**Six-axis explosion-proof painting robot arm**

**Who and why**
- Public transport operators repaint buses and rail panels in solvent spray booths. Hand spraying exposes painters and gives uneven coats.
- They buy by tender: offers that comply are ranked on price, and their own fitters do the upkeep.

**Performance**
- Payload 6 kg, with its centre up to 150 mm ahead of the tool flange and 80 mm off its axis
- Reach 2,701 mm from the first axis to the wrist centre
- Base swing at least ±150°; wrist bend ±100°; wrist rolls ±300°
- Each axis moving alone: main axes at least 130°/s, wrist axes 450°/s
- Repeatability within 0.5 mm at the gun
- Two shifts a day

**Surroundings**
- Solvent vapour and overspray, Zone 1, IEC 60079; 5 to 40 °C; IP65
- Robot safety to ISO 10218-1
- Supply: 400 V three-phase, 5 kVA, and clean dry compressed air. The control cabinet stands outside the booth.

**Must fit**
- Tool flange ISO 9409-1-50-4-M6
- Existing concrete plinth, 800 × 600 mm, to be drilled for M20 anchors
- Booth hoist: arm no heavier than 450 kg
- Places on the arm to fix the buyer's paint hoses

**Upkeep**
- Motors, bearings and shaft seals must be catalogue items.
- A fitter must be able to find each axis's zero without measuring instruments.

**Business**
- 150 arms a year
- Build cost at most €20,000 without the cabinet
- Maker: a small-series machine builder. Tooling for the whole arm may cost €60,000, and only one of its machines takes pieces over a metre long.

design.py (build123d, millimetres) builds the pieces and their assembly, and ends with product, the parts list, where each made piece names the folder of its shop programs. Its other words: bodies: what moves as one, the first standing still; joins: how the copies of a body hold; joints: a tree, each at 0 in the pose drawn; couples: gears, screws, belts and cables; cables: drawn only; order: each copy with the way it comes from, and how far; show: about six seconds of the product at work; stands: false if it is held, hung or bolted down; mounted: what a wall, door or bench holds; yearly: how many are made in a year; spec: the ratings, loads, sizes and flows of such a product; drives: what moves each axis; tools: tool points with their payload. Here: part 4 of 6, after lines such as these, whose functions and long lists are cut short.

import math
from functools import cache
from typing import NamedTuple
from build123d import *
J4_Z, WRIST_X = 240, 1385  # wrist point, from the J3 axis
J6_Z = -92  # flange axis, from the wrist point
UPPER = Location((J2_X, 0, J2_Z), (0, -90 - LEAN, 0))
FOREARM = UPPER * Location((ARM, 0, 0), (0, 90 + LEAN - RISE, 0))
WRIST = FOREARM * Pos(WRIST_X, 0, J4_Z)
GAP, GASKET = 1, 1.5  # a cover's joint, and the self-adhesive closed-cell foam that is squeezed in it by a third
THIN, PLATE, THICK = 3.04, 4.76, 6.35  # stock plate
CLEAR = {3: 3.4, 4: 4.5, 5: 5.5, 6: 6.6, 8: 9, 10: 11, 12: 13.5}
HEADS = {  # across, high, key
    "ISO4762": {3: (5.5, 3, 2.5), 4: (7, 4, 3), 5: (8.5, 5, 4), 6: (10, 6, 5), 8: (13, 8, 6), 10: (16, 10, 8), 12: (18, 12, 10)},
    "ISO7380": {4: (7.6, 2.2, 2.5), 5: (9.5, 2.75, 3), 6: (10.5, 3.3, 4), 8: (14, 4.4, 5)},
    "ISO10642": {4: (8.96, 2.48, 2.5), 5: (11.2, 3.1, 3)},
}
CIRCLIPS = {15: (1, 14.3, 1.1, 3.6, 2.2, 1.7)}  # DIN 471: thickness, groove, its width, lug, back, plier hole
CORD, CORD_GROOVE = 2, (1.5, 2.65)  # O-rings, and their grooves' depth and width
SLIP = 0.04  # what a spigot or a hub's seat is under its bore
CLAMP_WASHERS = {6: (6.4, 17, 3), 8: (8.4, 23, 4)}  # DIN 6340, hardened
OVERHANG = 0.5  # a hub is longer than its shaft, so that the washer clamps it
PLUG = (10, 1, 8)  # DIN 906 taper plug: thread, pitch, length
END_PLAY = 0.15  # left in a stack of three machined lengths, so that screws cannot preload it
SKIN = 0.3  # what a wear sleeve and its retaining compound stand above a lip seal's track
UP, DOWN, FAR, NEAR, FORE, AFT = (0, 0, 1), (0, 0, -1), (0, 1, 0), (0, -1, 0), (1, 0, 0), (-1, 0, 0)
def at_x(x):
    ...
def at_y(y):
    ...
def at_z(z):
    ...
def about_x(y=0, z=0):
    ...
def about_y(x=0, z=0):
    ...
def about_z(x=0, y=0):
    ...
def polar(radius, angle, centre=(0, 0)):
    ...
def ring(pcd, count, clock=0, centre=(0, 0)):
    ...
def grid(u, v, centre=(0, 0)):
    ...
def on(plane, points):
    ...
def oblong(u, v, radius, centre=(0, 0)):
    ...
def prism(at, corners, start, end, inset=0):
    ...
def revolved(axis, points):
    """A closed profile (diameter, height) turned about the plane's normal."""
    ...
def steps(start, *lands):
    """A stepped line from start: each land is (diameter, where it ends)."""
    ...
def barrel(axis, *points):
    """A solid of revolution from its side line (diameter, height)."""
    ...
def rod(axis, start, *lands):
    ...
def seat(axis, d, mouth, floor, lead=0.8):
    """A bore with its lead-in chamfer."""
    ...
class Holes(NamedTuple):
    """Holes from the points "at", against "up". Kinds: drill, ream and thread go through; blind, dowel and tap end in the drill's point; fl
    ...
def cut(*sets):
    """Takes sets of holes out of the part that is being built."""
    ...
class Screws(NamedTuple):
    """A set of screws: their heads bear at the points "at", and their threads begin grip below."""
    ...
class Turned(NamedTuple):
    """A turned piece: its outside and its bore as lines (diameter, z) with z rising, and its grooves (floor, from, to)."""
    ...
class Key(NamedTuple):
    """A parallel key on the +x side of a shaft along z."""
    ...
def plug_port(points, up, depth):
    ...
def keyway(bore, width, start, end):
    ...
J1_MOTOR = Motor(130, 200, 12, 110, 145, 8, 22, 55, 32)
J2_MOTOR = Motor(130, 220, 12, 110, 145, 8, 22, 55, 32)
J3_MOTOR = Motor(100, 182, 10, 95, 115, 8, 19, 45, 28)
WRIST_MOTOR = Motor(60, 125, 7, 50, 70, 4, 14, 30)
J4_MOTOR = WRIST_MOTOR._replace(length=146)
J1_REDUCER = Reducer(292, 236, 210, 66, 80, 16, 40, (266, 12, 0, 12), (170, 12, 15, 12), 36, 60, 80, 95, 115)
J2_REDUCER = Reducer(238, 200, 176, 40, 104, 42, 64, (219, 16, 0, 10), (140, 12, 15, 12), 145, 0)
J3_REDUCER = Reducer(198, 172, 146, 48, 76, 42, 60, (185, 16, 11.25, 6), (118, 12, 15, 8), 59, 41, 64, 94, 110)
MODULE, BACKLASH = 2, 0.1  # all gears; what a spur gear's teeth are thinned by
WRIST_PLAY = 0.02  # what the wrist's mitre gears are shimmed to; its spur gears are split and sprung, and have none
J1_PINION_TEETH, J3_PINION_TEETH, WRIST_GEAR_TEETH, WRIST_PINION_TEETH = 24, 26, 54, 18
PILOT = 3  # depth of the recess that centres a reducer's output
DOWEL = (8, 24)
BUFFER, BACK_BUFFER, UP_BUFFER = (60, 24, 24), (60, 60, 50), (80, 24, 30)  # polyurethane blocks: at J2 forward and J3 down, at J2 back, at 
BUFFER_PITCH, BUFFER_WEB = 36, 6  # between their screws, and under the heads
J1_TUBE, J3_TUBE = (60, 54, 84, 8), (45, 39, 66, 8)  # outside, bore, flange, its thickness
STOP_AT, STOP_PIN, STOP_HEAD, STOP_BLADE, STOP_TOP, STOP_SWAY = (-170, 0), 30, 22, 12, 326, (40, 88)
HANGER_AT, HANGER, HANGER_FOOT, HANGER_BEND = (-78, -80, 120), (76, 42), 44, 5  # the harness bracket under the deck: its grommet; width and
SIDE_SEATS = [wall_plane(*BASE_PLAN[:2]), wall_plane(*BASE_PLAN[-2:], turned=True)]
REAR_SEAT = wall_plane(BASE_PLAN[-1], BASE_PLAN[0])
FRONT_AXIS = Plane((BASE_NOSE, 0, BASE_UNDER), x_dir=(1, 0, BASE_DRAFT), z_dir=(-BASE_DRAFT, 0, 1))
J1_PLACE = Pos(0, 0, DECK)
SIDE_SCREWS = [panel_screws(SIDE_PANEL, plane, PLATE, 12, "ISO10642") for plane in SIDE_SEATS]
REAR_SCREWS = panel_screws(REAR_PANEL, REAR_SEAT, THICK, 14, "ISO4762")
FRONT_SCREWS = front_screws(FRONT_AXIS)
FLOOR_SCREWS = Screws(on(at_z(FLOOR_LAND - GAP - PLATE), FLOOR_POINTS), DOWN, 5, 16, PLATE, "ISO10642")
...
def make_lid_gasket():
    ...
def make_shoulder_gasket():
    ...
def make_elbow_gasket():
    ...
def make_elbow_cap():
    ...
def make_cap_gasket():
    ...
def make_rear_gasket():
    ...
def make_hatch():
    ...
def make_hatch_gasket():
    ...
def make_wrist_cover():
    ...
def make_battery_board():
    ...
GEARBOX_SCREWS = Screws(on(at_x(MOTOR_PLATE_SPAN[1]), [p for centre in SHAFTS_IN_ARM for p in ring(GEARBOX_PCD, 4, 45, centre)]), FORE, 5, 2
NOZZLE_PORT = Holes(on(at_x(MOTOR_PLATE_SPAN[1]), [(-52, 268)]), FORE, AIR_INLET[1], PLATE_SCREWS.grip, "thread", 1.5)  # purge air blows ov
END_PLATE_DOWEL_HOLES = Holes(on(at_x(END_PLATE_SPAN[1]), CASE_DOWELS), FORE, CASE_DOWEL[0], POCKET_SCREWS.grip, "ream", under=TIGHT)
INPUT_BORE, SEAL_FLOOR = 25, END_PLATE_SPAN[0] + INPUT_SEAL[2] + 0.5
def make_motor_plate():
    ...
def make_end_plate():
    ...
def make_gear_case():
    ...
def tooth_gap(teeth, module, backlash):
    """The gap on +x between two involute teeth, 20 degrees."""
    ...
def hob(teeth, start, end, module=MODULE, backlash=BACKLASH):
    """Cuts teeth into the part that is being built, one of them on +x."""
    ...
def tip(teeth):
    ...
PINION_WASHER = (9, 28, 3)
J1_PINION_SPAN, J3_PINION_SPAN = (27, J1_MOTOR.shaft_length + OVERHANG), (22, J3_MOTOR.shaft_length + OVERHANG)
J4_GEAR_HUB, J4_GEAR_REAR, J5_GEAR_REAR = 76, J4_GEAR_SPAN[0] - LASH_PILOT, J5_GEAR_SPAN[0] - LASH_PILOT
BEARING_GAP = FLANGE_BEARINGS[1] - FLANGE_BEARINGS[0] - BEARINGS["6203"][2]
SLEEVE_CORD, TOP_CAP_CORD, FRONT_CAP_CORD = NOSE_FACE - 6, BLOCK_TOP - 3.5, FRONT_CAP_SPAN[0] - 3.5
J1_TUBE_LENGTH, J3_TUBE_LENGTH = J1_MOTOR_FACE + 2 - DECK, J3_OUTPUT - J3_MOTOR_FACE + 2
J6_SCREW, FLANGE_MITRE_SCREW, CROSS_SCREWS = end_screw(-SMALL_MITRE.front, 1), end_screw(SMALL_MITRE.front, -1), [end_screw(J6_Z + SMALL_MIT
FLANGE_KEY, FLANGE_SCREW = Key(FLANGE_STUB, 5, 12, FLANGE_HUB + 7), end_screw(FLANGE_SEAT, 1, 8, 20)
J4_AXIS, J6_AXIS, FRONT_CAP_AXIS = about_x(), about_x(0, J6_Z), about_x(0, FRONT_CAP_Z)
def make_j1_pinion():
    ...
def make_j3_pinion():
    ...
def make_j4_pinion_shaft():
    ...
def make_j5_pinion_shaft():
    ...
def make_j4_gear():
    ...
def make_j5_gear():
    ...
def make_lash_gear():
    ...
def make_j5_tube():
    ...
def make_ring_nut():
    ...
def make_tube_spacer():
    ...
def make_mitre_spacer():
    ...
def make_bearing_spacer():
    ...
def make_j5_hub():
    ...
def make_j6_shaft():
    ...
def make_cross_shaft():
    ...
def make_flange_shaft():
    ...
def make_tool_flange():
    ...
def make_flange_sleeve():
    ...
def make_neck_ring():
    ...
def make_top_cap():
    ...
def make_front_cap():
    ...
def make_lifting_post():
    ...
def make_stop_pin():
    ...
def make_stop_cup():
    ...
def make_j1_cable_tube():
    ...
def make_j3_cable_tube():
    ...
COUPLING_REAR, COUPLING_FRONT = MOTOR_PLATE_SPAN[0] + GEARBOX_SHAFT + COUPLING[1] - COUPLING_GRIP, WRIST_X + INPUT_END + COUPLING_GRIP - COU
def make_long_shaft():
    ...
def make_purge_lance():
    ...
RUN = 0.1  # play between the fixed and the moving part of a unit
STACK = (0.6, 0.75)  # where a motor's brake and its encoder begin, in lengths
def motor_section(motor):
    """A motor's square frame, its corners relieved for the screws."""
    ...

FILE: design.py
def motor_plug(motor, power):
    """An angled socket with the cable's keyed plug on it."""
    mouth, across, length = motor.plug(power), motor.side / 5, motor.side * 0.22
    with BuildPart() as plug:
        add(rod(about_z(0, mouth.Y), mouth.Z - length, (across, mouth.Z - length / 4), (across * 0.8, mouth.Z)))
        add(prism(at_z, oblong(across * 0.8, motor.side * 0.28, 0, (0, mouth.Y - motor.side * 0.14)), mouth.Z - length + 1, mouth.Z - length / 2))
    return plug.part


def rotor_line(motor, play=0):
    journal, core = motor.shaft + 6 + play, motor.side / 2 + 10 * play
    return [(journal, -motor.length * (STACK[0] - 0.08) - play / 2), (core, -motor.flange - 8 + play / 2), (journal, motor.shoulder)]


def make_motor_stator(motor):
    back = -motor.length * STACK[0]
    with BuildPart() as stator:
        add(prism(at_z, motor_section(motor), back, -motor.flange))
        add(prism(at_z, oblong(motor.side, motor.side, motor.side / 9), -motor.flange, 0))
        add([rod(Plane.XY, 0, (motor.pilot - SLIP, motor.shoulder - 1)), motor_plug(motor, True)])
        add(rod(Plane.XY, back, *rotor_line(motor, RUN)), mode=Mode.SUBTRACT)
        cut(motor.screws(Location(), 0).clear())
    return stator.part


def make_motor_brake(motor):
    with BuildPart() as brake:
        add(prism(at_z, motor_section(motor), -motor.length * STACK[1], -motor.length * STACK[0]))
        add(rod(Plane.XY, -motor.length, (motor.shaft + 6 + RUN, 0)), mode=Mode.SUBTRACT)
    return brake.part


def make_motor_encoder(motor):
    front = -motor.length * STACK[1]
    with BuildPart() as encoder:
        add([barrel(Plane.XY, (motor.side * 0.7, -motor.length), (motor.side * 0.8, -motor.length + 4), (motor.side * 0.8, front)), motor_plug(motor, False)])
        add(rod(Plane.XY, -motor.length * 0.92, (motor.side * 0.6, front)), mode=Mode.SUBTRACT)
    return encoder.part


def pinion_screw(motor):
    grip = OVERHANG + PINION_WASHER[2]
    return Screws([Vector(0, 0, motor.shaft_length + grip)], UP, 8, 20, grip, "ISO7380")


def make_motor_rotor(motor, tapped=False):
    with BuildPart() as rotor:
        add(rod(Plane.XY, -motor.length * 0.88, *rotor_line(motor), (motor.shaft, motor.shaft_length)))
        if motor.key_length:
            with BuildSketch(Key(motor.shaft, 6, motor.key_length, motor.shaft_length - 4 - motor.key_length / 2).floor):
                SlotOverall(motor.key_length, 6)
            extrude(amount=6)
        if tapped:
            cut(pinion_screw(motor).tapped())
    return rotor.part

def make_reducer_case(unit):
    with BuildPart() as case:
        add(rod(Plane.XY, PILOT + 2, (unit.body - SLIP, unit.flange_from), (unit.flange, unit.flange_to), (unit.body - SLIP, unit.length)))
        add(rod(Plane.XY, 0, (unit.output + RUN, 30 - RUN / 2), (unit.output + 10 + RUN, 50 + RUN / 2), (unit.output + RUN, unit.length)), mode=Mode.SUBTRACT)
        cut(unit.case_screws(Location(), 0).clear())
    return case.part


def reducer_taps(unit):
    return Holes(on(Plane.XY, ring(*unit.output_bolts[:3])), DOWN, unit.output_bolts[3], 22, "tap")


def reducer_drain(unit):
    """A solid reducer's drain is tapped for its plug; a hollow one's is shut by a plug in the wall that it is bolted to."""
    mouth = [Vector(unit.drain, 0, 0)]
    return Holes(mouth, DOWN, 6, unit.length) if unit.teeth else plug_port(mouth, DOWN, 51)


def input_line(unit, play=0):
    """The reducer's input, where it runs in the output."""
    journal = unit.bore + 12 + play
    return steps(unit.length - 20 - play / 2, (journal + 6, unit.length - 10 + play / 2), (journal, unit.length + play))


def make_reducer_output(unit):
    with BuildPart() as output:
        add(rod(Plane.XY, 0, (unit.output - SLIP, 30), (unit.output + 10, 50), (unit.output, unit.length)))
        add([rod(Plane.XY, 0 if unit.teeth else 50, (unit.bore, unit.length)), barrel(Plane.XY, *input_line(unit, RUN))], mode=Mode.SUBTRACT)
        cut(reducer_taps(unit), unit.dowel_hole, reducer_drain(unit))
    return output.part


def make_centre_gear(unit):
    """The input of a hollow reducer."""
    with BuildPart() as gear:
        add([barrel(Plane.XY, *input_line(unit)), rod(Plane.XY, unit.length, (unit.bore + 12, unit.gear_from), (tip(unit.teeth), unit.gear_to))])
        add(rod(Plane.XY, 0, (unit.bore, unit.gear_to)), mode=Mode.SUBTRACT)
        hob(unit.teeth, unit.gear_from, unit.gear_to)
    return gear.part


def make_input_sleeve():
    """The input of the solid reducer, bored for the motor's shaft."""
    face = J2_MOTOR_FACE - J2_OUTPUT
    with BuildPart() as sleeve:
        add([barrel(Plane.XY, *input_line(J2_REDUCER)), rod(Plane.XY, 64, (J2_REDUCER.bore - 2, face - J2_MOTOR.shoulder))])
        add([rod(Plane.XY, face - J2_MOTOR.shaft_length - 2, (J2_MOTOR.shaft, face)), keyway(J2_MOTOR.shaft, 6, face - J2_MOTOR.shaft_length, face)], mode=Mode.SUBTRACT)
    return sleeve.part


WRIST_MOTOR_SCREWS = WRIST_MOTOR.screws(Pos(0, 0, -GEARBOX[1]), 16)
GEARBOX_TAPS = [Holes(on(Plane.XY, ring(GEARBOX_PCD, 4, 45)), UP, GEARBOX_SCREWS.d, 10, "tap"), WRIST_MOTOR_SCREWS.tapped()]
GEARBOX_INPUT, GEARBOX_CARRIER = (26, -90, -56), (40, -55, -12)  # diameter, from, to


def make_gearbox_case():
    (side, length), (hub, _, hub_end), (carrier, _, carrier_end) = GEARBOX, GEARBOX_INPUT, GEARBOX_CARRIER
    with BuildPart() as case:
        add(prism(at_z, oblong(side, side, 5), -length, -length + 30))
        add(rod(Plane.XY, -length + 30, (side, 0), (GEARBOX_PILOT - SLIP, PILOT)))
        add(rod(Plane.XY, -length, (WRIST_MOTOR.pilot, -length + 4), (hub + RUN, hub_end + 1 - RUN), (carrier + RUN, carrier_end + RUN), (17 + RUN, PILOT)), mode=Mode.SUBTRACT)
        cut(*GEARBOX_TAPS)
    return case.part


def make_gearbox_input():
    hub, start, end = GEARBOX_INPUT
    with BuildPart() as clamp:
        add(rod(Plane.XY, start, (hub, end)))
        add(rod(Plane.XY, start, (WRIST_MOTOR.shaft, WRIST_MOTOR.shaft_length + 2 - GEARBOX[1])), mode=Mode.SUBTRACT)
        add(prism(at_z, oblong(hub, 1.5, 0, (hub / 2, 0)), start, start + 16), mode=Mode.SUBTRACT)  # the clamp's slit and screw
        add(rod(about_y(10, start + 7), -5, (4, 5)))
    return clamp.part


def make_gearbox_output():
    carrier, start, end = GEARBOX_CARRIER
    with BuildPart() as output:
        add(rod(Plane.XY, start, (carrier, end), (17, PILOT + 1), (INPUT_D, GEARBOX_SHAFT)))
        add(GEARBOX_KEY.floor.location * make_key(GEARBOX_KEY))
    return output.part


def coupling_screws(place):
    """The clamp screw of the long shaft's hub, and that of the keyed hub."""
    face, (out, up, end) = Plane(place), COUPLING_SCREW_AT
    return [Screws([face.from_local_coords((-out, up, z))], tuple(face.y_dir), 6, 20, up + COUPLING_SLIT[0] / 2) for z in (end, COUPLING[1] - end)]


def make_coupling():
    """Two slit clamp hubs with a diaphragm pack between them; the long shaft enters at z = 0, and the other hub has a keyway."""
    (across, length), (slit, deep) = COUPLING, COUPLING_SLIT
    with BuildPart() as coupling:
        add(rod(Plane.XY, 0, (across, COUPLING_GRIP), (across - 12, length / 2 - 1), (across, length / 2 + 1), (across - 12, length - COUPLING_GRIP), (across, length)))
        add([seat(Plane.XY, COUPLING_BORE, 0, COUPLING_GRIP + 1, COUPLING_LEAD), seat(Plane.XY, INPUT_D, length, 0, COUPLING_LEAD)], mode=Mode.SUBTRACT)
        add(keyway(INPUT_D, INPUT_KEY.width, length - COUPLING_GRIP, length), mode=Mode.SUBTRACT)
        for end, way in ((0, 1), (length, -1)):
            add(prism(at_z, oblong(across, slit, 0, (-across / 2, 0)), end, end + way * deep), mode=Mode.SUBTRACT)
            add(prism(at_z, oblong(across, across, 0, (-across / 2, across / 2)), end + way * deep, end + way * (deep + 1)), mode=Mode.SUBTRACT)
        for screws in coupling_screws(Location()):
            cut(screws.clear(), screws.sunk(across / 2), screws.tapped())
    return coupling.part


@cache
def make_mitre(size):
    pitch, toe = MODULE * size.teeth / 2, 1 - size.face * math.sqrt(2) / (MODULE * size.teeth)
    crown, heel = ((2 * (pitch + step / math.sqrt(2)), pitch - step / math.sqrt(2)) for step in (MODULE, -1.6 * MODULE))
    line = [(0, size.front), (4 * pitch * toe - 2 * size.front, size.front), (crown[0] * toe, crown[1] * toe), crown, heel, (size.hub, heel[1]), (size.hub, size.back), (0, size.back)]
    with BuildPart() as gap:
        loft([Plane((0, 0, 2 * pitch * f), x_dir=(1, 0, -1), z_dir=(1, 0, 1)) * tooth_gap(size.teeth * math.sqrt(2), MODULE * f, WRIST_PLAY / 2) for f in (toe - 0.02, 1.02)], ruled=True)
    with BuildPart() as gear:
        add(revolved(Plane.XY, line))
        with PolarLocations(0, size.teeth):
            add(gap.part, mode=Mode.SUBTRACT)
        add(size.spline.hole(size.front, size.back), mode=Mode.SUBTRACT)
        if size.recess:
            add(rod(Plane.XY, size.front, (RING_NUT[0] + 1, size.seat)), mode=Mode.SUBTRACT)
        if size.relief:
            add(rod(Plane.XY, size.back - size.relief, (size.spline.size + 0.3, size.back)), mode=Mode.SUBTRACT)
    return gear.part


@cache
def make_ball_ring(number, inner):
    bore, outside, width = BEARINGS[number]
    race = bore + 0.32 * (outside - bore)
    low, high = (bore, race) if inner else (race + 0.4, outside)
    return Turned(steps(0, (high, width)), steps(0, (low, width)), chamfer=0.3).solid()


def make_needle_bearing():
    """A drawn cup with its row of needles."""
    bore, outside, width = NEEDLES
    return Turned(steps(0, (outside, width)), steps(0, (bore + 1, 1.5), (bore + 0.02, width - 1.5), (bore + 1, width)), chamfer=0.3).solid()


def roller_holes(size):
    return Holes(on(at_z(size[2]), ring(size[3], 8, 22.5)), UP, CLEAR[size[5]] if size is J4_BEARING else size[5], size[2])


def make_roller_ring(size, inner):
    """A crossed roller bearing's ring; the row of rollers is a ridge on the inner one."""
    bore, outside, width, _, circle_d, screw, track = size
    ridge = [(track - 0.5, width / 2 - 4.2), (track + 8, width / 2), (track - 0.5, width / 2 + 4.2)]
    with BuildPart() as race:
        if inner:
            add(Turned([(track - 0.5, 0), *ridge, (track - 0.5, width)], steps(0, (bore, width))).solid())
            cut(roller_holes(size))
        else:
            add(Turned(steps(0, (outside, width)), [(track + 0.5, 0), *((d + 1, z) for d, z in ridge), (track + 0.5, width)]).solid())
            heads = on(at_z(width), ring(circle_d, 8, 22.5))
            cut(Holes(heads, UP, CLEAR[screw], width), Holes(heads, UP, HEADS["ISO4762"][screw][0] + 1, screw + 0.4, "flat"))
    return race.part


@cache
def make_seal(size):
    """A lip seal, its air side on z = 0."""
    shaft, outside, width = size
    room = outside - shaft
    case = [(shaft + room * a, width * b) for a, b in ((0.93, 0), (1, 0.1), (1, 0.9), (0.93, 1), (0.76, 1), (0.72, 0.95), (0.72, 0.28))]
    lip = [(shaft + 2 * width * a, width * b) for a, b in ((0.3, 0.28), (0.25, 0.42), (0.36, 0.8), (0.3, 0.95), (0.23, 0.95), (0, 0.72), (0.205, 0.28), (0.22, 0))]
    return revolved(Plane.XY, case + lip)


def make_o_ring(bore):
    with BuildPart() as cord:
        Torus((bore + CORD) / 2, CORD / 2)
    return cord.part


@cache
def make_circlip(shaft):
    thickness, groove, _, lug, back, hole = CIRCLIPS[shaft]
    inner, across = groove / 2, 2 * hole
    with BuildPart() as clip:
        with BuildSketch():
            with Locations((0, 0.2 * back)):
                Circle(inner + 0.8 * back)
            with Locations((0, -0.6 * inner)):
                Rectangle(3 * across, inner + lug, align=(Align.CENTER, Align.MAX))
            Circle(inner + lug, mode=Mode.INTERSECT)
            Circle(inner, mode=Mode.SUBTRACT)
            Rectangle(across, inner + 2 * lug, align=(Align.CENTER, Align.MAX), mode=Mode.SUBTRACT)
            down = math.sqrt((inner + lug - hole) ** 2 - across**2)
            with Locations((-across, -down), (across, -down)):
                Circle(hole / 2, mode=Mode.SUBTRACT)
        extrude(amount=thickness)
    return clip.part


@cache
def make_key(size):
    with BuildPart() as key:
        with BuildSketch():
            SlotOverall(size.length, size.width)
        extrude(amount=size.width)
    return key.part


def make_lash_spring():
    """A die spring of flat wire with ground ends, as long as it is between its seats."""
    (outside, bore, _), wire, coils = LASH_SPRING, 1.3, 9
    pitch = LASH_SPRING_FITTED / coils
    with BuildPart() as spring:
        with BuildLine() as path:
            Helix(pitch, (coils + 1) * pitch, (outside + bore) / 4, (0, 0, -pitch / 2))
        with BuildSketch(at_y(0)):
            with Locations(((outside + bore) / 4, -pitch / 2)):
                Rectangle((outside - bore) / 2, wire)
        sweep(path=path.line, is_frenet=True)
        split(bisect_by=Plane.XY)
        split(bisect_by=at_z(LASH_SPRING_FITTED), keep=Keep.BOTTOM)
    return spring.part


def make_lash_screw():
    """A shoulder screw, the end of its shoulder on z = 0."""
    (shoulder, length, d, reach), (across, high, key) = LASH_SCREW, LASH_SCREW_HEAD
    with BuildPart() as screw:
        add(rod(Plane.XY, -reach, (d, -2), (d - 1, 0), (shoulder, length), (across, length + high)))
        add(hexagon(key, length + high - key, length + high), mode=Mode.SUBTRACT)
    return screw.part


def hexagon(flats, start, end):
    with BuildPart() as bar:
        with BuildSketch(at_z(start)):
            RegularPolygon(flats / 2, 6, major_radius=False)
        extrude(amount=end - start)
    return bar.part


@cache
def make_screw(head, d, length):
    across, high, key = HEADS[head][d]
    top = {"ISO4762": [(d, 0), (across, 0), (across, 0.9 * high), (across - 0.2 * high, high)],
           "ISO7380": [(d, 0), (across, 0), (across, 0.15 * high), (0.85 * across, 0.55 * high), (0.45 * across, high)],
           "ISO10642": [(d, -high), (across, 0)]}[head]
    with BuildPart() as screw:
        add(barrel(Plane.XY, (0.8 * d, -length), (d, 0.1 * d - length), *top))
        add(hexagon(key, top[-1][1] - 0.55 * high, top[-1][1]), mode=Mode.SUBTRACT)
    return screw.part


@cache
def make_dowel(d, length):
    return Turned(steps(0, (d, length)), chamfer=d / 12).solid()


PULL_HOLE = Holes([Vector(0, 0, BRIDGE_DOWEL[1])], UP, *PULL_THREAD, "tap")


def make_pull_dowel():
    with BuildPart() as pin:
        add(make_dowel(*BRIDGE_DOWEL))
        cut(PULL_HOLE)
    return pin.part


def make_washer(bore, outside, thickness):
    return Turned(steps(0, (outside, thickness)), steps(0, (bore, thickness)), chamfer=0).solid()


def make_wear_sleeve(shaft, width):
    return make_washer(shaft + 2 * SLIP, shaft + 2 * SKIN, width)


def make_tube_liner():
    """Its collar covers the mouth of the J1 tube."""
    outside, bore, _, flange = J1_TUBE
    return Turned(steps(-flange, (bore + 0.08, J1_TUBE_LENGTH), (outside - 2, J1_TUBE_LENGTH + COLLAR)), steps(-flange, (bore - 2 * LINER, J1_TUBE_LENGTH + COLLAR)), chamfer=1).solid()


def make_buffer(size):
    """Polyurethane cast on a steel plate, which the screws' heads bear on."""
    with BuildPart() as block:
        add(prism(at_z, oblong(*size[:2], 2), 0, size[2]))
        screws = BUFFER_SCREWS[0].seen_from(BUFFER_SEATS[0])
        cut(screws.clear(), screws.sunk(size[2] - BUFFER_WEB))
    return block.part


def make_eye_bolt():
    """DIN 580 M16."""
    with BuildPart() as bolt:
        add(barrel(Plane.XY, (13.6, -27), (16, -25.8), (16, 0), (35, 0), (35, 5.4), (8, 12)))
        with Locations(Location((0, 0, 30.5), (90, 0, 0))):
            Torus(24.5, 7)
    return bolt.part


def make_grease_plug():
    """M10x1, with a sealing ring in its collar."""
    with BuildPart() as plug:
        add(barrel(Plane.XY, (8.6, -8), (10, -7.3), (10, -1.5), (8.4, -1.5), (8.4, 0), (14, 0), (14, 2.5), (13, 3)))
        add(hexagon(5, -2, 3), mode=Mode.SUBTRACT)
    return plug.part


@cache
def make_flush_plug(d, length, key):
    """A plug without a head, its top on z = 0."""
    with BuildPart() as plug:
        add(barrel(Plane.XY, (d - 1.4, -length), (d, 0.7 - length), (d, 0)))
        add(hexagon(key, -length / 2, 0), mode=Mode.SUBTRACT)
    return plug.part


def make_standoff():
    with BuildPart() as post:
        add([hexagon(5.5, 0, STANDOFF), rod(Plane.XY, -6, (3, 0))])
        add(rod(Plane.XY, STANDOFF - 7, (3, STANDOFF)), mode=Mode.SUBTRACT)
    return post.part


def make_harness_grommet(hole, cables, vents, collar=False):
    with BuildPart() as grommet:
        add(Turned(steps(0, *[(hole + 8, COLLAR)] * collar, (hole + 0.4, GROMMET)), chamfer=1).solid())
        cut(*(Holes([Vector(x, y, GROMMET)], UP, d, GROMMET) for x, y, d in cables + vents))
    return grommet.part


def make_harness_clip():
    """A rubber-lined P-clip: its screw on z, its loop along x."""
    with BuildPart() as clip:
        with BuildSketch(at_x(0)):
            with Locations((CLIP_LOOP.Y, CLIP_LOOP.Z)):
                Circle(CLIP / 2 + CLIP_BAND)
                Circle(CLIP / 2, mode=Mode.SUBTRACT)
            with Locations((-CLIP_WIDTH / 2, 0)):
                Rectangle(CLIP_REACH + CLIP_WIDTH / 2 - 2, CLIP_BAND, align=Align.MIN)
        extrude(amount=CLIP_WIDTH / 2, both=True)
        cut(CLIP_SCREWS[0].seen_from(CLIPS[0]).clear())
    return clip.part


SOCKET_DEPTH, INLET_DEPTH, SWITCH_HEIGHT, GLAND_DEPTH, VALVE_DEPTH, TEE = 24, 22, 48, 15, 46, (20, 34)  # the tee's branch lies so high, and its run ends there


def make_socket():
    """A bulkhead housing with its keyed insert and locking levers' pins."""
    with BuildPart() as socket:
        add([prism(at_z, oblong(*SOCKET[:2], 4), 0, SOCKET[2]), prism(at_z, oblong(SOCKET[0] - 2, SOCKET_CUT[1] + 6, 5), SOCKET[2], 28)])
        add(prism(at_z, oblong(SOCKET_CUT[0] - 1, SOCKET_CUT[1] - 2, 3), -SOCKET_DEPTH, 0))
        add(prism(at_z, oblong(*SOCKET_CUT, 3), 18, 28), mode=Mode.SUBTRACT)
        for y in (-32, 32):
            add(rod(about_x(y, 14), -SOCKET[0] / 2 - 3, (5, SOCKET[0] / 2 + 3)))
        cut(Holes(on(at_z(SOCKET[2]), grid(*SOCKET_HOLES)), UP, CLEAR[SOCKET_SCREWS.d], SOCKET[2]))
        cut(Holes(on(at_z(18), [(x, y) for x in (-9, 0, 9) for y in range(-33, 34, 11)]), UP, 3, 6, "flat"))
    return socket.part


def make_air_inlet():
    with BuildPart() as union:
        add([hexagon(19, 0, 6), rod(Plane.XY, -INLET_DEPTH, (13.5, -8), (AIR_INLET[1], 0), (14, 20))])
        add(rod(Plane.XY, -INLET_DEPTH, (8.2, -8), (6, 4), (8.2, 20)), mode=Mode.SUBTRACT)
    return union.part


def make_air_tee():
    """Air comes in by the branch on +y, and leaves by the run and by a nozzle in the stud."""
    with BuildPart() as tee:
        add([hexagon(19, 0, 6), rod(Plane.XY, -8, (AIR_INLET[1], 0), (14, TEE[1])), rod(about_y(0, TEE[0]), 0, (14, TEE[0]))])
        add([rod(Plane.XY, -8, (3, 8), (6, TEE[1] - 12), (8.2, TEE[1])), rod(about_y(0, TEE[0]), 0, (6, TEE[0] - 12), (8.2, TEE[0]))], mode=Mode.SUBTRACT)
    return tee.part


def make_gland(name):
    _, d, flats = GLANDS[name]
    with BuildPart() as gland:
        add([hexagon(flats, 0, 6), hexagon(flats, 12, 30), rod(Plane.XY, -GLAND_DEPTH, (d, 0), (flats - 4, 34))])
        add(rod(Plane.XY, -GLAND_DEPTH, (round(0.62 * d), 34)), mode=Mode.SUBTRACT)
    return gland.part


def make_exhaust_valve():
    """The flow switch lies in the stem, which stands into the base."""
    with BuildPart() as valve:
        add([hexagon(27, 0, 8), rod(Plane.XY, -VALVE_DEPTH, (18, -9), (AIR_OUTLET[1], 0), (24, 32))])
        add([rod(Plane.XY, -30, (14, 27)), *(rod(about(0, z), -13, (8, 13)) for about in (about_x, about_y) for z in (-24, 20))], mode=Mode.SUBTRACT)
    return valve.part


def make_pressure_switch():
    with BuildPart() as switch:
        add([hexagon(19, 0, 8), rod(Plane.XY, -7, (AIR_SWITCH[1], 8), (38, SWITCH_HEIGHT - 10), (14, SWITCH_HEIGHT))])
        add(rod(Plane.XY, -7, (4, 12)), mode=Mode.SUBTRACT)
    return switch.part


# ================================================================ where the pieces lie
HERE, FLIP = Location(), Rot(180, 0, 0)
TUBE_TURN, PINION_TURN, CROSS_TURN = 180 / LARGE_MITRE.teeth, 180 / WRIST_PINION_TEETH, 180 / SMALL_MITRE.teeth  # half a pitch: a tooth faces a gap
LASH_TURN = math.degrees(2 * BACKLASH / (MODULE * WRIST_GEAR_TEETH / 2))  # a gear's two halves bear on opposite flanks of their pinion
LASH_SPRING_FITTED, WRIST_SPUR = 2 * LASH_SEAT + math.radians(LASH_TURN) * LASH_SPRING_RADIUS, WRIST_GEAR_TEETH / WRIST_PINION_TEETH
J4_LINE, J6_LINE = WRIST * J4_AXIS.location, WRIST * J6_AXIS.location
TUBE_LINE, CROSS_LINE = J4_LINE * Rot(0, 0, TUBE_TURN), WRIST * Rot(0, 0, CROSS_TURN)
INPUT_LINES = [WRIST * about_x(*centre).location * Rot(0, 0, turn) for centre, turn in zip(SHAFTS, (PINION_TURN - WRIST_SPUR * LASH_TURN / 2, PINION_TURN - WRIST_SPUR * (LASH_TURN / 2 + TUBE_TURN), 0))]
LASH_FACES = [J4_LINE * Pos(0, 0, J4_GEAR_SPAN[0]), TUBE_LINE * Pos(0, 0, J5_GEAR_SPAN[0])]
LASH_SPRING_PLACES = [face * Rot(0, 0, angle) * about_y(LASH_SPRING_RADIUS).offset(-LASH_SEAT).location for face in LASH_FACES for angle in LASH_SPRING_ANGLES]
NUT_PLACES = [TUBE_LINE * Pos(0, 0, J5_GEAR_REAR) * FLIP, *(line * Pos(0, 0, -LARGE_MITRE.seat) for line in (TUBE_LINE, WRIST))]
SMALL_MITRE_PLACES, LARGE_MITRE_PLACES = [J4_LINE * FLIP, CROSS_LINE, CROSS_LINE * Pos(0, 0, J6_Z), J6_LINE], [TUBE_LINE * FLIP, WRIST * FLIP]
GEARBOX_PLACES = [FOREARM * Plane((MOTOR_PLATE_SPAN[0], *centre), x_dir=side, z_dir=FORE).location for centre, side in zip(SHAFTS_IN_ARM, (UP, DOWN, FAR))]
GEARBOX_OUTPUTS = [FOREARM * about_x(*centre).offset(MOTOR_PLATE_SPAN[0]).location * Rot(0, 0, clock + 90) for centre, clock in zip(SHAFTS_IN_ARM, COUPLING_CLOCKS)]
COUPLING_PLACES = [*(place * Pos(0, 0, COUPLING_REAR - MOTOR_PLATE_SPAN[0]) * FLIP for place in GEARBOX_OUTPUTS), *(line * Pos(0, 0, COUPLING_FRONT - WRIST_X) for line in INPUT_LINES)]
WRIST_MOTOR_PLACES = [place * Pos(0, 0, -GEARBOX[1]) for place in GEARBOX_PLACES]
J3_UNIT, J3_DRIVE, CONNECTORS = UPPER * J3_PLACE, UPPER * J3_MOTOR_PLACE, CONNECTOR_FACE.location
J4_RINGS, J5_RINGS = J4_LINE * Pos(0, 0, J4_BEARING_X), WRIST * Pos(0, 0, J5_FACE) * FLIP
OUTPUT_PLACES = [J1_PLACE, UPPER * J2_OUTPUT_PLACE, FOREARM * J3_OUTPUT_PLACE]
AIR_UNIONS, VALVE_PLACE = [CONNECTORS * place for place in AIR_PORTS[0].places()], CONNECTORS * AIR_PORTS[1].places()[0]
TEE_PLACE, LANCE_PLACE = FOREARM * Plane(NOZZLE_PORT.at[0], x_dir=NEAR, z_dir=FORE).location, FOREARM * about_x(*LANCE_AT).offset(LANCE_SPAN[0]).location
SWITCH_PLACES = [CONNECTORS * Pos(*AIR_SWITCH[0][0], -BACK) * FLIP, FOREARM * Pos(*BOX_SWITCH_AT, BOX_BOTTOM + BOX_SWITCH_BOSS)]
GLAND_PLACES = {name: [CONNECTORS * place for place in port.places()] for name, port in GLAND_PORTS.items()}
LOOP_SIDE = (0, *polar(1, 45))  # the lower grommet is turned so that the loop lies untwisted with J1 at zero
J1_GROMMET_PLACES = [Plane(HANGER_AT, x_dir=LOOP_SIDE, z_dir=FORE).offset(-PLATE - COLLAR).location, Pos(0, 0, ANCHOR_TOP) * Rot(0, 180, 0)]
J3_GROMMET_FROM, STOP_PLACE = J3_OUTPUT + J3_TUBE[3] + END_PLAY, Pos(*STOP_AT)
DRAIN_PLUGS = [J1_DRAIN.places(-J1_DRAIN.depth)[0] * FLIP, OUTPUT_PLACES[1] * FLIP, FOREARM * J3_DRAIN.places()[0]]
WRIST_PLUGS = [WRIST * port.places(-sunk)[0] for port, sunk in ((J4_PORT, 1), (FIRST_BODY_PORT, 2), (SECOND_BODY_PORT, 6))]


def along(line, z):
    return line * Pos(0, 0, z)


def clipped(line, shaft, face, way):
    return along(line, min(face, face + way * CIRCLIPS[shaft][0])) * Rot(0, 0, 90)


BALL_BEARINGS = {  # number; then each one's place, the body of its outer ring and that of its inner ring
    "Input bearing": ("6902", [(along(INPUT_LINES[0], PINION_BEARINGS[0]), "forearm", "J4 shaft"), (along(INPUT_LINES[1], PINION_BEARINGS[0]), "forearm", "J5 shaft"), (along(J4_LINE, PINION_BEARINGS[0]), "forearm", "J6 shaft")]),
    "Pinion bearing": ("6001", [(along(INPUT_LINES[0], PINION_BEARINGS[1]), "forearm", "J4 shaft"), (along(INPUT_LINES[1], PINION_BEARINGS[1]), "forearm", "J5 shaft")]),
    "Tube bearing": ("6806", [(along(J4_LINE, x), "first body", "J5 tube") for x in TUBE_BEARINGS]),
    "Cap bearing": ("6001", [(along(WRIST, CAP_BEARING), "first body", "cross shaft")]),
    "Flange bearing": ("6203", [(along(J6_LINE, x), "second body", "flange") for x in FLANGE_BEARINGS]),
}
# The drives' screws are class 12.9 and all screws get thread locker; faces of metal on metal get flange sealant. Neither is listed as a join
SCREWS = {  # frame, then each set with its body
    "Bottom screw": (HERE, [(FLOOR_SCREWS, "base")]),
    "Side panel screw": (HERE, [(screws, "base") for screws in SIDE_SCREWS]),
    "Front panel screw": (HERE, [(screws, "base") for screws in FRONT_SCREWS]),
    "Connector plate screw": (HERE, [(REAR_SCREWS, "base")]),
    "Socket screw": (SOCKET_PLANE.location, [(SOCKET_SCREWS, "base")]),
    "Socket bracket screw": (HERE, [(SOCKET_BRACKET_SCREWS, "base")]),
    "Stop cup screw": (HERE, [(CUP_SCREWS, "base")]),
    "Earth screw": (CONNECTORS, [(screws, "base") for screws in EARTH_SCREWS]),
    "Base earth screw": (HERE, [(BASE_EARTH_SCREW, "base")]),
    "Bracket screw": (HERE, [(HANGER_SCREWS, "base")]),
    "Board screw": (CONNECTORS, [(BOARD_SCREWS, "base")]),
    "J1 output screw": (HERE, [(J1_OUTPUT_SCREWS, "base")]),
    "J1 case screw": (HERE, [(J1_CASE_SCREWS, "turret")]),
    "J2 case screw": (HERE, [(J2_CASE_SCREWS, "turret")]),
    "Turret motor screw": (HERE, [(J1_MOTOR_SCREWS, "turret"), (J2_MOTOR_SCREWS, "turret")]),
    "Turret cover screw": (HERE, [(LID_SCREWS, "turret"), (BRIDGE_SCREWS, "turret")]),
    "Anchor screw": (HERE, [(ANCHOR_SCREWS, "turret")]),
    "Arm clip screw": (UPPER, [(screws, "upper arm") for screws in CLIP_SCREWS]),
    "Buffer screw": (UPPER, [(screws, "upper arm") for screws in BUFFER_SCREWS]),
    "Shoulder cover screw": (HERE, [(SHOULDER_SCREWS, "turret")]),
    "J1 pinion screw": (J1_MOTOR_PLACE, [(pinion_screw(J1_MOTOR), "J1 rotor")]),
    "J3 pinion screw": (J3_DRIVE, [(pinion_screw(J3_MOTOR), "J3 rotor")]),
    "J2 output screw": (UPPER, [(J2_OUTPUT_SCREWS, "upper arm")]),
    "J3 case screw": (UPPER, [(J3_CASE_SCREWS, "upper arm")]),
    "J3 motor screw": (UPPER, [(J3_MOTOR_SCREWS, "upper arm")]),
    "Elbow cover screw": (UPPER, [(ELBOW_SCREWS, "upper arm")]),
    "J3 output screw": (FOREARM, [(J3_OUTPUT_SCREWS, "forearm")]),
    "Elbow cap screw": (FOREARM, [(CAP_SCREWS, "forearm")]),
    "Rear cover screw": (FOREARM, [(REAR_COVER_SCREWS, "forearm")]),
    "Hatch screw": (FOREARM, [(screws, "forearm") for screws in HATCH_SCREWS]),
    "Forearm screw": (FOREARM, [(JOINT_SCREWS, "forearm")]),
    "Motor plate screw": (FOREARM, [(PLATE_SCREWS, "forearm")]),
    "Gearbox screw": (FOREARM, [(GEARBOX_SCREWS, "forearm")]),

    "Wrist motor screw": (HERE, [(WRIST_MOTOR.screws(place, WRIST_MOTOR_SCREWS.length), "forearm") for place in WRIST_MOTOR_PLACES]),
    "Coupling screw": (HERE, [(screws, f"J{4 + k % 3} shaft") for k, place in enumerate(COUPLING_PLACES) for screws in coupling_screws(place)]),
    "Wrist screw": (WRIST, [(POCKET_SCREWS, "forearm")]),
    "Gear case screw": (WRIST, [(CASE_SCREWS, "forearm")]),
    "Neck screw": (WRIST, [(NECK_SCREWS, "forearm")]),
    "J4 ring screw": (WRIST, [(J4_RING_SCREWS, "forearm")]),
    "J4 hub screw": (WRIST, [(J4_HUB_SCREWS, "first body")]),
    "J5 ring screw": (WRIST, [(J5_RING_SCREWS, "first body")]),
    "Top cap screw": (WRIST, [(TOP_CAP_SCREWS, "first body")]),
    "Front cap screw": (WRIST, [(FRONT_CAP_SCREWS, "first body")]),
    "J5 hub screw": (WRIST, [(J5_HUB_SCREWS, "second body")]),
    "Wrist cover screw": (WRIST, [(PAD_SCREWS, "second body")]),
    "Sleeve screw": (WRIST, [(SLEEVE_SCREWS, "second body")]),
    "J6 shaft screw": (J4_LINE, [(J6_SCREW, "J6 shaft")]),
    "Cross shaft screw": (WRIST, [(screws, "cross shaft") for screws in CROSS_SCREWS]),
    "Flange shaft screw": (J6_LINE, [(FLANGE_MITRE_SCREW, "flange")]),
    "Flange screw": (J6_LINE, [(FLANGE_SCREW, "flange")]),
}
O_RINGS = {name: spigot - 2 * CORD_GROOVE[0] for name, spigot in (("Top cap", TOP_CAP_PILOT), ("Front cap", FRONT_CAP_PILOT), ("Sleeve", SLEEVE_SPIGOT), ("J1 tube", J1_TUBE[2]), ("J3 tube", J3_TUBE[2]))} | {"Wrist cover": COVER_CORD}  # by bore
SEALS = {"J1 seal": J1_SEAL, "J2 seal": J2_SEAL, "J3 seal": J3_SEAL, "J4 seal": J4_SEAL, "J5 seal": J5_SEAL, "J6 seal": J6_SEAL, "Input seal": INPUT_SEAL}


def screwed(name):
    frame, sets = SCREWS[name]
    return [frame * place * make_screw(screws.head, screws.d, screws.length) for screws, _ in sets for place in screws.places()]


def thread_mouths(name):
    """Where the screws of that name enter their threads."""
    frame, sets = SCREWS[name]
    return [frame * place for screws, _ in sets for place in screws.tapped().places()]


def clamp_washers(*names):
    """Under the heads of the screws of those names."""
    sets = [(SCREWS[name][0], screws, CLAMP_WASHERS[screws.d]) for name in names for screws, _ in SCREWS[name][1]]
    return [frame * screws.clear().places(-size[2])[0] * make_washer(*size) for frame, screws, size in sets]


def rings(name, inner):
    number, seats = BALL_BEARINGS[name]
    return [place * make_ball_ring(number, inner) for place, *_ in seats]


def copies(places, piece):
    return [place * piece for place in places]


if __name__ == "__main__":
    assembly = Compound(children=[
        HERE * make_base(),  # Base-1
        FLOOR_FACE.location * make_bottom_gasket(),  # Bottom gasket-1
        FLOOR_FACE.offset(GAP).location * make_bottom_plate(),  # Bottom plate-1
        *copies([face.location for face in SIDE_SEATS], make_side_gasket()),  # Side gasket
        *copies([face.offset(GAP).location for face in SIDE_SEATS], make_side_panel()),  # Side panel
        FRONT_AXIS.location * make_front_gasket(),  # Front gasket-1
        FRONT_AXIS.location * make_front_panel(),  # Front panel-1
        REAR_SEAT.location * make_connector_gasket(),  # Connector gasket-1
        CONNECTORS * make_connector_plate(),  # Connector plate-1
        *copies(GLAND_PLACES["Power"], make_gland("Power")),  # Power gland
        *copies(GLAND_PLACES["Signal"], make_gland("Signal")),  # Signal gland
        *copies(GLAND_PLACES["Switch"], make_gland("Switch")),  # Switch gland
        SOCKET_PLANE.location * make_socket_bracket(),  # Socket bracket-1
        SOCKET_PLACES[0] * make_socket(),  # Power socket-1
        SOCKET_PLACES[1] * make_socket(),  # Signal socket-1
        *copies(AIR_UNIONS, make_air_inlet()),  # Air union
        TEE_PLACE * make_air_tee(),  # Air tee-1
        LANCE_PLACE * make_purge_lance(),  # Purge lance-1
        VALVE_PLACE * make_exhaust_valve(),  # Exhaust valve-1
        *copies(SWITCH_PLACES, make_pressure_switch()),  # Pressure switch
        *copies(thread_mouths("Earth screw") + thread_mouths("Base earth screw"), make_washer(*WASHER)),  # Earth washer
        *copies([CONNECTORS * place for place in STANDOFF_TAPS.places()], make_standoff()),  # Standoff
        CONNECTORS * BOARD_PLACE * make_battery_board(),  # Battery board-1
        STOP_PLACE * make_stop_cup(),  # Stop cup-1
        STOP_PLACE * Rot(0, 0, 90) * make_stop_pin(),  # Stop pin-1
        J1_PLACE * make_j1_cable_tube(),  # J1 cable tube-1
        J1_PLACE * make_tube_liner(),  # Tube liner-1
        along(J1_PLACE, -J1_TUBE[3] / 2) * make_o_ring(O_RINGS["J1 tube"]),  # J1 tube O-ring-1
        HANGER_PLANE.location * make_harness_bracket(),  # Harness bracket-1
        at_z(ANCHOR_Z).location * make_harness_anchor(),  # Harness anchor-1
        *copies(J1_GROMMET_PLACES, make_harness_grommet(*J1_GROMMET, collar=True)),  # J1 harness grommet
        FOREARM * about_y().offset(J3_GROMMET_FROM).location * make_harness_grommet(*J3_GROMMET),  # J3 harness grommet-1
        *copies([UPPER * foot.location for foot in CLIPS], make_harness_clip()),  # Harness clamp
        J1_PLACE * make_reducer_output(J1_REDUCER),  # J1 reducer output-1
        *copies([place * Pos(size.output_bolts[0] / 2, 0, -DOWEL[1] / 2) for place, size in zip(OUTPUT_PLACES, (J1_REDUCER, J2_REDUCER, J3_REDUCER))], make_dowel(*DOWEL)),  # Reducer dowel
        J1_PLACE * make_reducer_case(J1_REDUCER),  # J1 reducer case-1
        J1_PLACE * Rot(0, 0, 180 / J1_REDUCER.teeth) * make_centre_gear(J1_REDUCER),  # J1 reducer input-1
        HERE * make_turret(),  # Turret-1
        Pos(0, 0, J1_MOTOR_FACE - 1) * FLIP * make_seal(J1_SEAL),  # J1 seal-1
        J1_MOTOR_PLACE * make_motor_stator(J1_MOTOR),  # J1 stator-1
        J1_MOTOR_PLACE * make_motor_rotor(J1_MOTOR, tapped=True),  # J1 rotor-1
        J1_MOTOR_PLACE * make_motor_brake(J1_MOTOR),  # J1 brake-1
        J1_MOTOR_PLACE * make_motor_encoder(J1_MOTOR),  # J1 encoder-1
        J1_MOTOR_PLACE * make_j1_pinion(),  # J1 pinion-1
        *copies([along(J1_MOTOR_PLACE, J1_PINION_SPAN[1]), along(J3_DRIVE, J3_PINION_SPAN[1])], make_washer(*PINION_WASHER)),  # Pinion washer
        *copies([*J1_GREASE_PORT.places(), *J2_GREASE_PORT.places(), *(UPPER * place for place in J3_GREASE_PORT.places())], make_grease_plug()),  # Grease plug
        *copies(DRAIN_PLUGS, make_flush_plug(PLUG[0], PLUG[2], 5)),  # Drain plug
        *copies(WRIST_PLUGS, make_flush_plug(PLUG[0], PLUG[2], 5)),  # Wrist plug
        TURRET_FACE.location * make_lid_gasket(),  # Lid gasket-1
        HERE * make_turret_lid(),  # Turret lid-1
        HERE * make_cable_bridge(),  # Cable bridge-1
        *copies(TURRET_DOWEL_HOLES.places(-TURRET_DOWEL_HOLES.depth), make_pull_dowel()),  # Bridge dowel
        about_y(*J2).offset(SPIGOT_END - 2 - J2_SLEEVE[1]).location * make_wear_sleeve(*J2_SLEEVE),  # J2 wear sleeve-1
        SHOULDER_FACE.location * make_shoulder_gasket(),  # Shoulder gasket-1
        HERE * make_shoulder_cover(),  # Shoulder cover-1
        *copies([Pos(*post, TURRET_TOP) for post in POSTS], make_lifting_post()),  # Lifting post
        *copies([Pos(*post, POST_TOP) * Rot(0, 0, EYE_TURN) for post in POSTS], make_eye_bolt()),  # Eye bolt
        J2_PLACE * make_reducer_case(J2_REDUCER),  # J2 reducer case-1
        OUTPUT_PLACES[1] * make_reducer_output(J2_REDUCER),  # J2 reducer output-1
        J2_PLACE * Rot(0, 0, -135) * make_input_sleeve(),  # J2 reducer input-1
        J2_MOTOR_PLACE * make_motor_stator(J2_MOTOR),  # J2 stator-1
        J2_MOTOR_PLACE * make_motor_rotor(J2_MOTOR),  # J2 rotor-1
        J2_MOTOR_PLACE * make_motor_brake(J2_MOTOR),  # J2 brake-1
        J2_MOTOR_PLACE * make_motor_encoder(J2_MOTOR),  # J2 encoder-1
        UPPER * make_upper_arm(),  # Upper arm-1
        along(OUTPUT_PLACES[1], -J2_OUTPUT_SCREWS.grip) * make_j2_clamp_ring(),  # J2 clamp ring-1
        *copies([UPPER * face.location for face in BUFFER_SEATS[:2]], make_buffer(BUFFER)),  # Buffer
        UPPER * BUFFER_SEATS[2].location * make_buffer(BACK_BUFFER),  # Back buffer-1
        UPPER * BUFFER_SEATS[3].location * make_buffer(UP_BUFFER),  # Up buffer-1
        UPPER * about_y().offset(HUB_NEAR + 0.5).location * make_seal(J2_SEAL),  # J2 seal-1
        UPPER * about_y(*J3).offset(J3_MOTOR_FACE + 1).location * make_seal(J3_SEAL),  # J3 seal-1
        J3_UNIT * make_reducer_case(J3_REDUCER),  # J3 reducer case-1
        OUTPUT_PLACES[2] * make_reducer_output(J3_REDUCER),  # J3 reducer output-1
        J3_UNIT * make_centre_gear(J3_REDUCER),  # J3 reducer input-1
        J3_UNIT * make_j3_cable_tube(),  # J3 cable tube-1
        along(J3_UNIT, -J3_TUBE[3] / 2) * make_o_ring(O_RINGS["J3 tube"]),  # J3 tube O-ring-1
        J3_DRIVE * make_motor_stator(J3_MOTOR),  # J3 stator-1
        J3_DRIVE * make_motor_rotor(J3_MOTOR, tapped=True),  # J3 rotor-1
        J3_DRIVE * make_motor_brake(J3_MOTOR),  # J3 brake-1
        J3_DRIVE * make_motor_encoder(J3_MOTOR),  # J3 encoder-1
        J3_DRIVE * make_j3_pinion(),  # J3 pinion-1
        UPPER * ELBOW_COVER_FACE.location * make_elbow_gasket(),  # Elbow gasket-1
        UPPER * make_elbow_cover(),  # Elbow cover-1
        FOREARM * make_elbow_housing(),  # Elbow housing-1
        along(OUTPUT_PLACES[2], -J3_OUTPUT_SCREWS.grip) * make_j3_clamp_ring(),  # J3 clamp ring-1
        FOREARM * CAP_FACE.location * make_cap_gasket(),  # Cap gasket-1
        FOREARM * CAP_FACE.offset(GAP).location * make_elbow_cap(),  # Elbow cap-1
        FOREARM * BOX_FACE.location * make_rear_gasket(),  # Rear gasket-1
        FOREARM * make_rear_cover(),  # Rear cover-1
        *copies([FOREARM * at_y(y).location for y in (-HATCH_SEAT, HATCH_SEAT + GASKET)], make_hatch_gasket()),  # Hatch gasket
        *copies([FOREARM * at_y(y).location for y in (-HATCH_SEAT - GAP, HATCH_SEAT + GAP + THIN)], make_hatch()),  # Hatch
        FOREARM * make_forearm(),  # Forearm-1
        *copies([FOREARM * place for holes in (FOREARM_DOWEL_HOLES, LEDGE_DOWEL_HOLES) for place in holes.places(-DOWEL[1] / 2)], make_dowel(*DOWEL)),  # Forearm dowel
        FOREARM * make_motor_plate(),  # Motor plate-1
        *copies(GEARBOX_PLACES[:2], make_gearbox_case()),  # Roll gearbox case
        *copies(GEARBOX_PLACES[:2], make_gearbox_input()),  # Roll gearbox input
        *copies(GEARBOX_OUTPUTS[:2], make_gearbox_output()),  # Roll gearbox output
        GEARBOX_PLACES[2] * make_gearbox_case(),  # Flange gearbox case-1
        GEARBOX_PLACES[2] * make_gearbox_input(),  # Flange gearbox input-1
        GEARBOX_OUTPUTS[2] * make_gearbox_output(),  # Flange gearbox output-1
        WRIST_MOTOR_PLACES[0] * make_motor_stator(J4_MOTOR),  # J4 stator-1
        WRIST_MOTOR_PLACES[0] * make_motor_rotor(J4_MOTOR),  # J4 rotor-1
        WRIST_MOTOR_PLACES[0] * make_motor_brake(J4_MOTOR),  # J4 brake-1
        WRIST_MOTOR_PLACES[0] * make_motor_encoder(J4_MOTOR),  # J4 encoder-1
        *copies(WRIST_MOTOR_PLACES[1:], make_motor_stator(WRIST_MOTOR)),  # Wrist stator
        *copies(WRIST_MOTOR_PLACES[1:], make_motor_rotor(WRIST_MOTOR)),  # Wrist rotor
        *copies(WRIST_MOTOR_PLACES[1:], make_motor_brake(WRIST_MOTOR)),  # Wrist brake
        *copies(WRIST_MOTOR_PLACES[1:], make_motor_encoder(WRIST_MOTOR)),  # Wrist encoder
        *copies(COUPLING_PLACES, make_coupling()),  # Coupling
        *copies([FOREARM * about_x(*centre).offset(COUPLING_REAR - COUPLING_GRIP).location for centre in SHAFTS_IN_ARM], make_long_shaft()),  # Long shaft
        WRIST * make_end_plate(),  # End plate-1
        WRIST * make_gear_case(),  # Gear case-1
        *copies([WRIST * place for place in END_PLATE_DOWEL_HOLES.places(-(CASE_DOWEL[1] + END_PLATE_DOWEL_HOLES.depth) / 2)], make_dowel(*CASE_DOWEL)),  # Wrist dowel
        *copies([along(line, SEAL_FLOOR - INPUT_SEAL[2]) for line in INPUT_LINES], make_seal(INPUT_SEAL)),  # Input seal
        INPUT_LINES[0] * make_j4_pinion_shaft(),  # J4 pinion shaft-1
        INPUT_LINES[1] * make_j5_pinion_shaft(),  # J5 pinion shaft-1
        J4_LINE * make_j6_shaft(),  # J6 shaft-1
        *copies([line * INPUT_KEY.floor.location for line in INPUT_LINES], make_key(INPUT_KEY)),  # Input key
        clipped(J4_LINE, 15, PINION_BEARINGS[0], -1) * make_circlip(15),  # Input circlip-1
        J4_RINGS * make_roller_ring(J4_BEARING, False),  # J4 bearing outer-1
        J4_RINGS * make_roller_ring(J4_BEARING, True),  # J4 bearing inner-1
        J4_LINE * make_neck_ring(),  # Neck ring-1
        along(J4_LINE, NECK_FRONT - 0.5) * FLIP * make_seal(J4_SEAL),  # J4 seal-1
        J4_LINE * make_j4_gear(),  # J4 gear-1
        WRIST * make_first_wrist_body(),  # First wrist body-1
        along(J4_LINE, J4_FACE + 2) * make_wear_sleeve(*J4_SLEEVE),  # J4 wear sleeve-1
        WRIST * make_top_cap(),  # Top cap-1
        along(WRIST, TOP_CAP_CORD) * make_o_ring(O_RINGS["Top cap"]),  # Top cap O-ring-1
        WRIST * FRONT_CAP_AXIS.location * make_front_cap(),  # Front cap-1
        along(WRIST * FRONT_CAP_AXIS.location, FRONT_CAP_CORD) * make_o_ring(O_RINGS["Front cap"]),  # Front cap O-ring-1
        TUBE_LINE * make_j5_tube(),  # J5 tube-1
        TUBE_LINE * make_j5_gear(),  # J5 gear-1
        *copies([along(face, -LASH) * Rot(0, 0, LASH_TURN) for face in LASH_FACES], make_lash_gear()),  # Lash gear
        *copies(LASH_SPRING_PLACES, make_lash_spring()),  # Lash spring
        *copies([face * Pos(*point) * FLIP for face in LASH_FACES for point in LASH_POINTS], make_lash_screw()),  # Lash screw
        *copies([along(J4_LINE, -LARGE_MITRE.back - SHIM[2] - SPACER), along(J4_LINE, J5_GEAR_SPAN[1])], make_tube_spacer()),  # Tube spacer
        *copies(LARGE_MITRE_PLACES, make_mitre(LARGE_MITRE)),  # Large mitre gear
        *copies([along(place, LARGE_MITRE.back) for place in LARGE_MITRE_PLACES], make_washer(*SHIM)),  # Mitre shim
        *copies(NUT_PLACES, make_ring_nut()),  # Ring nut
        *copies([along(J4_LINE, J6_NEEDLES), along(WRIST, CROSS_NEEDLES)], make_needle_bearing()),  # Needle bearing
        J5_RINGS * make_roller_ring(J5_BEARING, False),  # J5 bearing outer-1
        J5_RINGS * make_roller_ring(J5_BEARING, True),  # J5 bearing inner-1
        along(WRIST, J5_BEARING_Z + 0.5) * make_wear_sleeve(*J5_SLEEVE),  # J5 wear sleeve-1
        WRIST * make_j5_hub(),  # J5 hub-1
        WRIST * make_second_wrist_body(),  # Second wrist body-1
        along(WRIST, SEAM - GAP) * FLIP * make_seal(J5_SEAL),  # J5 seal-1
        WRIST * WRIST_PAD.offset(CORD / 2 - CORD_GROOVE[0]).location * make_o_ring(O_RINGS["Wrist cover"]),  # Wrist cover O-ring-1
        WRIST * WRIST_PAD.location * make_wrist_cover(),  # Wrist cover-1
        CROSS_LINE * make_cross_shaft(),  # Cross shaft-1
        *copies(SMALL_MITRE_PLACES, make_mitre(SMALL_MITRE)),  # Small mitre gear
        *copies([*(along(place, SMALL_MITRE.back) for place in SMALL_MITRE_PLACES), along(CROSS_LINE, SMALL_MITRE.front - MITRE_SPACER)], make_mitre_spacer()),  # Mitre spacer
        *clamp_washers("J6 shaft screw", "Cross shaft screw", "Flange shaft screw"),  # Mitre washer
        J6_LINE * make_flange_sleeve(),  # Flange sleeve-1
        along(J6_LINE, SLEEVE_CORD) * make_o_ring(O_RINGS["Sleeve"]),  # Sleeve O-ring-1
        along(J6_LINE, SLEEVE_END - 0.5) * FLIP * make_seal(J6_SEAL),  # J6 seal-1
        J6_LINE * make_flange_shaft(),  # Flange shaft-1
        along(J6_LINE, FLANGE_BEARINGS[1] - BEARING_GAP) * make_bearing_spacer(),  # Bearing spacer-1
        J6_LINE * FLANGE_KEY.floor.location * make_key(FLANGE_KEY),  # Flange key-1
        J6_LINE * make_tool_flange(),  # Tool flange-1
        *clamp_washers("Flange screw"),  # Flange washer
        *rings("Input bearing", False),  # Input bearing outer
        *rings("Input bearing", True),  # Input bearing inner
        *rings("Pinion bearing", False),  # Pinion bearing outer
        *rings("Pinion bearing", True),  # Pinion bearing inner
        *rings("Tube bearing", False),  # Tube bearing outer
        *rings("Tube bearing", True),  # Tube bearing inner
        *rings("Cap bearing", False),  # Cap bearing outer
        *rings("Cap bearing", True),  # Cap bearing inner
        *rings("Flange bearing", False),  # Flange bearing outer
        *rings("Flange bearing", True),  # Flange bearing inner
        *screwed("Bottom screw"),  # Bottom screw
        *screwed("Side panel screw"),  # Side panel screw
        *screwed("Front panel screw"),  # Front panel screw
        *screwed("Connector plate screw"),  # Connector plate screw
        *screwed("Socket screw"),  # Socket screw
        *screwed("Socket bracket screw"),  # Socket bracket screw
        *screwed("Stop cup screw"),  # Stop cup screw
        *screwed("Earth screw"),  # Earth screw
        *screwed("Base earth screw"),  # Base earth screw
        *screwed("Bracket screw"),  # Bracket screw
        *screwed("Board screw"),  # Board screw
        *screwed("J1 output screw"),  # J1 output screw
        *screwed("J1 case screw"),  # J1 case screw
        *screwed("J2 case screw"),  # J2 case screw
        *screwed("Turret motor screw"),  # Turret motor screw
        *screwed("Turret cover screw"),  # Turret cover screw
        *screwed("Anchor screw"),  # Anchor screw
        *screwed("Arm clip screw"),  # Arm clip screw
        *screwed("Buffer screw"),  # Buffer screw
        *screwed("Shoulder cover screw"),  # Shoulder cover screw
        *screwed("J1 pinion screw"),  # J1 pinion screw
        *screwed("J3 pinion screw"),  # J3 pinion screw
        *screwed("J2 output screw"),  # J2 output screw
        *screwed("J3 case screw"),  # J3 case screw
        *screwed("J3 motor screw"),  # J3 motor screw
        *screwed("Elbow cover screw"),  # Elbow cover screw
        *screwed("J3 output screw"),  # J3 output screw
        *screwed("Elbow cap screw"),  # Elbow cap screw
        *screwed("Rear cover screw"),  # Rear cover screw
        *screwed("Hatch screw"),  # Hatch screw
        *screwed("Forearm screw"),  # Forearm screw
        *screwed("Motor plate screw"),  # Motor plate screw
        *screwed("Gearbox screw"),  # Gearbox screw
        *screwed("Wrist motor screw"),  # Wrist motor screw
        *screwed("Coupling screw"),  # Coupling screw
        *screwed("Wrist screw"),  # Wrist screw
        *screwed("Gear case screw"),  # Gear case screw
        *screwed("Neck screw"),  # Neck screw
        *screwed("J4 ring screw"),  # J4 ring screw
        *screwed("J4 hub screw"),  # J4 hub screw
        *screwed("J5 ring screw"),  # J5 ring screw
        *screwed("Top cap screw"),  # Top cap screw
        *screwed("Front cap screw"),  # Front cap screw
        *screwed("J5 hub screw"),  # J5 hub screw
        *screwed("Wrist cover screw"),  # Wrist cover screw
        *screwed("Sleeve screw"),  # Sleeve screw
        *screwed("J6 shaft screw"),  # J6 shaft screw
        *screwed("Cross shaft screw"),  # Cross shaft screw
        *screwed("Flange shaft screw"),  # Flange shaft screw
        *screwed("Flange screw"),  # Flange screw
    ])

# ================================================================ the product
ORANGE = "#f4581e paint"
TORQUES = {"J1": 9.55, "J2": 12.7, "J3": 4.77, "J4": 1.91, "Wrist": 1.27}  # of the motors, N m
BEARS = {"J1": 980, "J2": 1570, "J3": 490, "J4": 30, "J5": 25, "J6": 12}  # what the reducers, and the wrist's axes all at once, are rated for, N m
GASKETS = {"Bottom": "Base", "Side": "Base", "Front": "Base", "Connector": "Base", "Lid": "Turret", "Shoulder": "Turret", "Elbow": "Upper arm",
           "Cap": "Elbow housing", "Rear": "Elbow housing", "Hatch": "Elbow housing"}  # and what each is stuck on
MADE = [  # the iron is EN-GJS-500-7 and the A356 is heat-treated to T6; both come so from the foundry
    ("ductile iron", ORANGE, ["Base", "Turret"]),
    ("aluminium A356", ORANGE, ["Turret lid", "Cable bridge", "Shoulder cover", "Upper arm", "Elbow cover", "Elbow housing", "Rear cover", "Forearm", "First wrist body", "Second wrist body"]),
    ("aluminium 6061-T6", ORANGE, ["End plate", "Gear case", "Top cap", "Front cap", "Elbow cap", "Wrist cover", "Connector plate", "Neck ring"]),
    ("mild steel S235", ORANGE, ["Front panel", "Side panel", "Hatch"]),  # stiff enough to squeeze their foam between few screws
    ("mild steel S235", "zinc steel", ["Harness bracket", "Socket bracket", "Harness anchor"]),
    ("aluminium 6061-T6", "aluminium", ["Motor plate"]),
    ("mild steel S235", "black paint", ["Bottom plate"]),
    ("steel C45", ORANGE, ["Lifting post"]),
    ("steel C45", "zinc steel", ["J1 cable tube", "J3 cable tube", "Stop cup", "Long shaft"]),
    ("steel C45", "bright steel", ["Tube spacer", "Mitre spacer", "Bearing spacer"]),
    ("steel C45", "blackened steel", ["Flange sleeve", "J2 clamp ring", "J3 clamp ring"]),
    ("stainless steel 304", "stainless steel", ["Purge lance"]),
    ("alloy steel 42CrMo4", "blackened steel", ["Tool flange", "Stop pin"]),
    ("alloy steel 42CrMo4", "bright steel", ["J5 tube", "J5 hub", "J6 shaft", "Cross shaft", "Flange shaft", "Ring nut"]),
    ("case-hardening steel 16MnCr5", "blackened steel", ["J1 pinion", "J3 pinion", "J4 pinion shaft", "J5 pinion shaft", "J4 gear", "J5 gear", "Lash gear"]),
    ("foam", "black rubber", [f"{name} gasket" for name in GASKETS]),
    ("FR4", "green plastic", ["Battery board"]),
]


def listed(vector):
    return [round(v, 4) for v in Vector(vector)]


def spot(frame, point=(0, 0, 0)):
    return listed(Plane(frame).from_local_coords(Vector(point)))


def way(frame, direction=UP):
    return listed((Plane(frame).from_local_coords(Vector(direction)) - frame.position).normalized())


def named(name, *numbers):
    return [f"{name}-{n}" for n in numbers or (1,)]


def ones(*names):
    return [f"{name}-1" for name in names]


def threads(*sets):
    return [{"male": False, "d": holes.d, "pitch": holes.lead, "from": listed(p), "to": listed(Vector(p) - Vector(holes.up) * holes.depth)} for holes in sets for p in holes.at]


def stud(d, pitch, start, end):
    return [{"male": True, "d": d, "pitch": pitch, "from": [0, 0, start], "to": [0, 0, end]}]


def bought(name, finish="bright steel", material="steel", **more):
    return {"bought": name, "finish": finish, "material": material, **more}
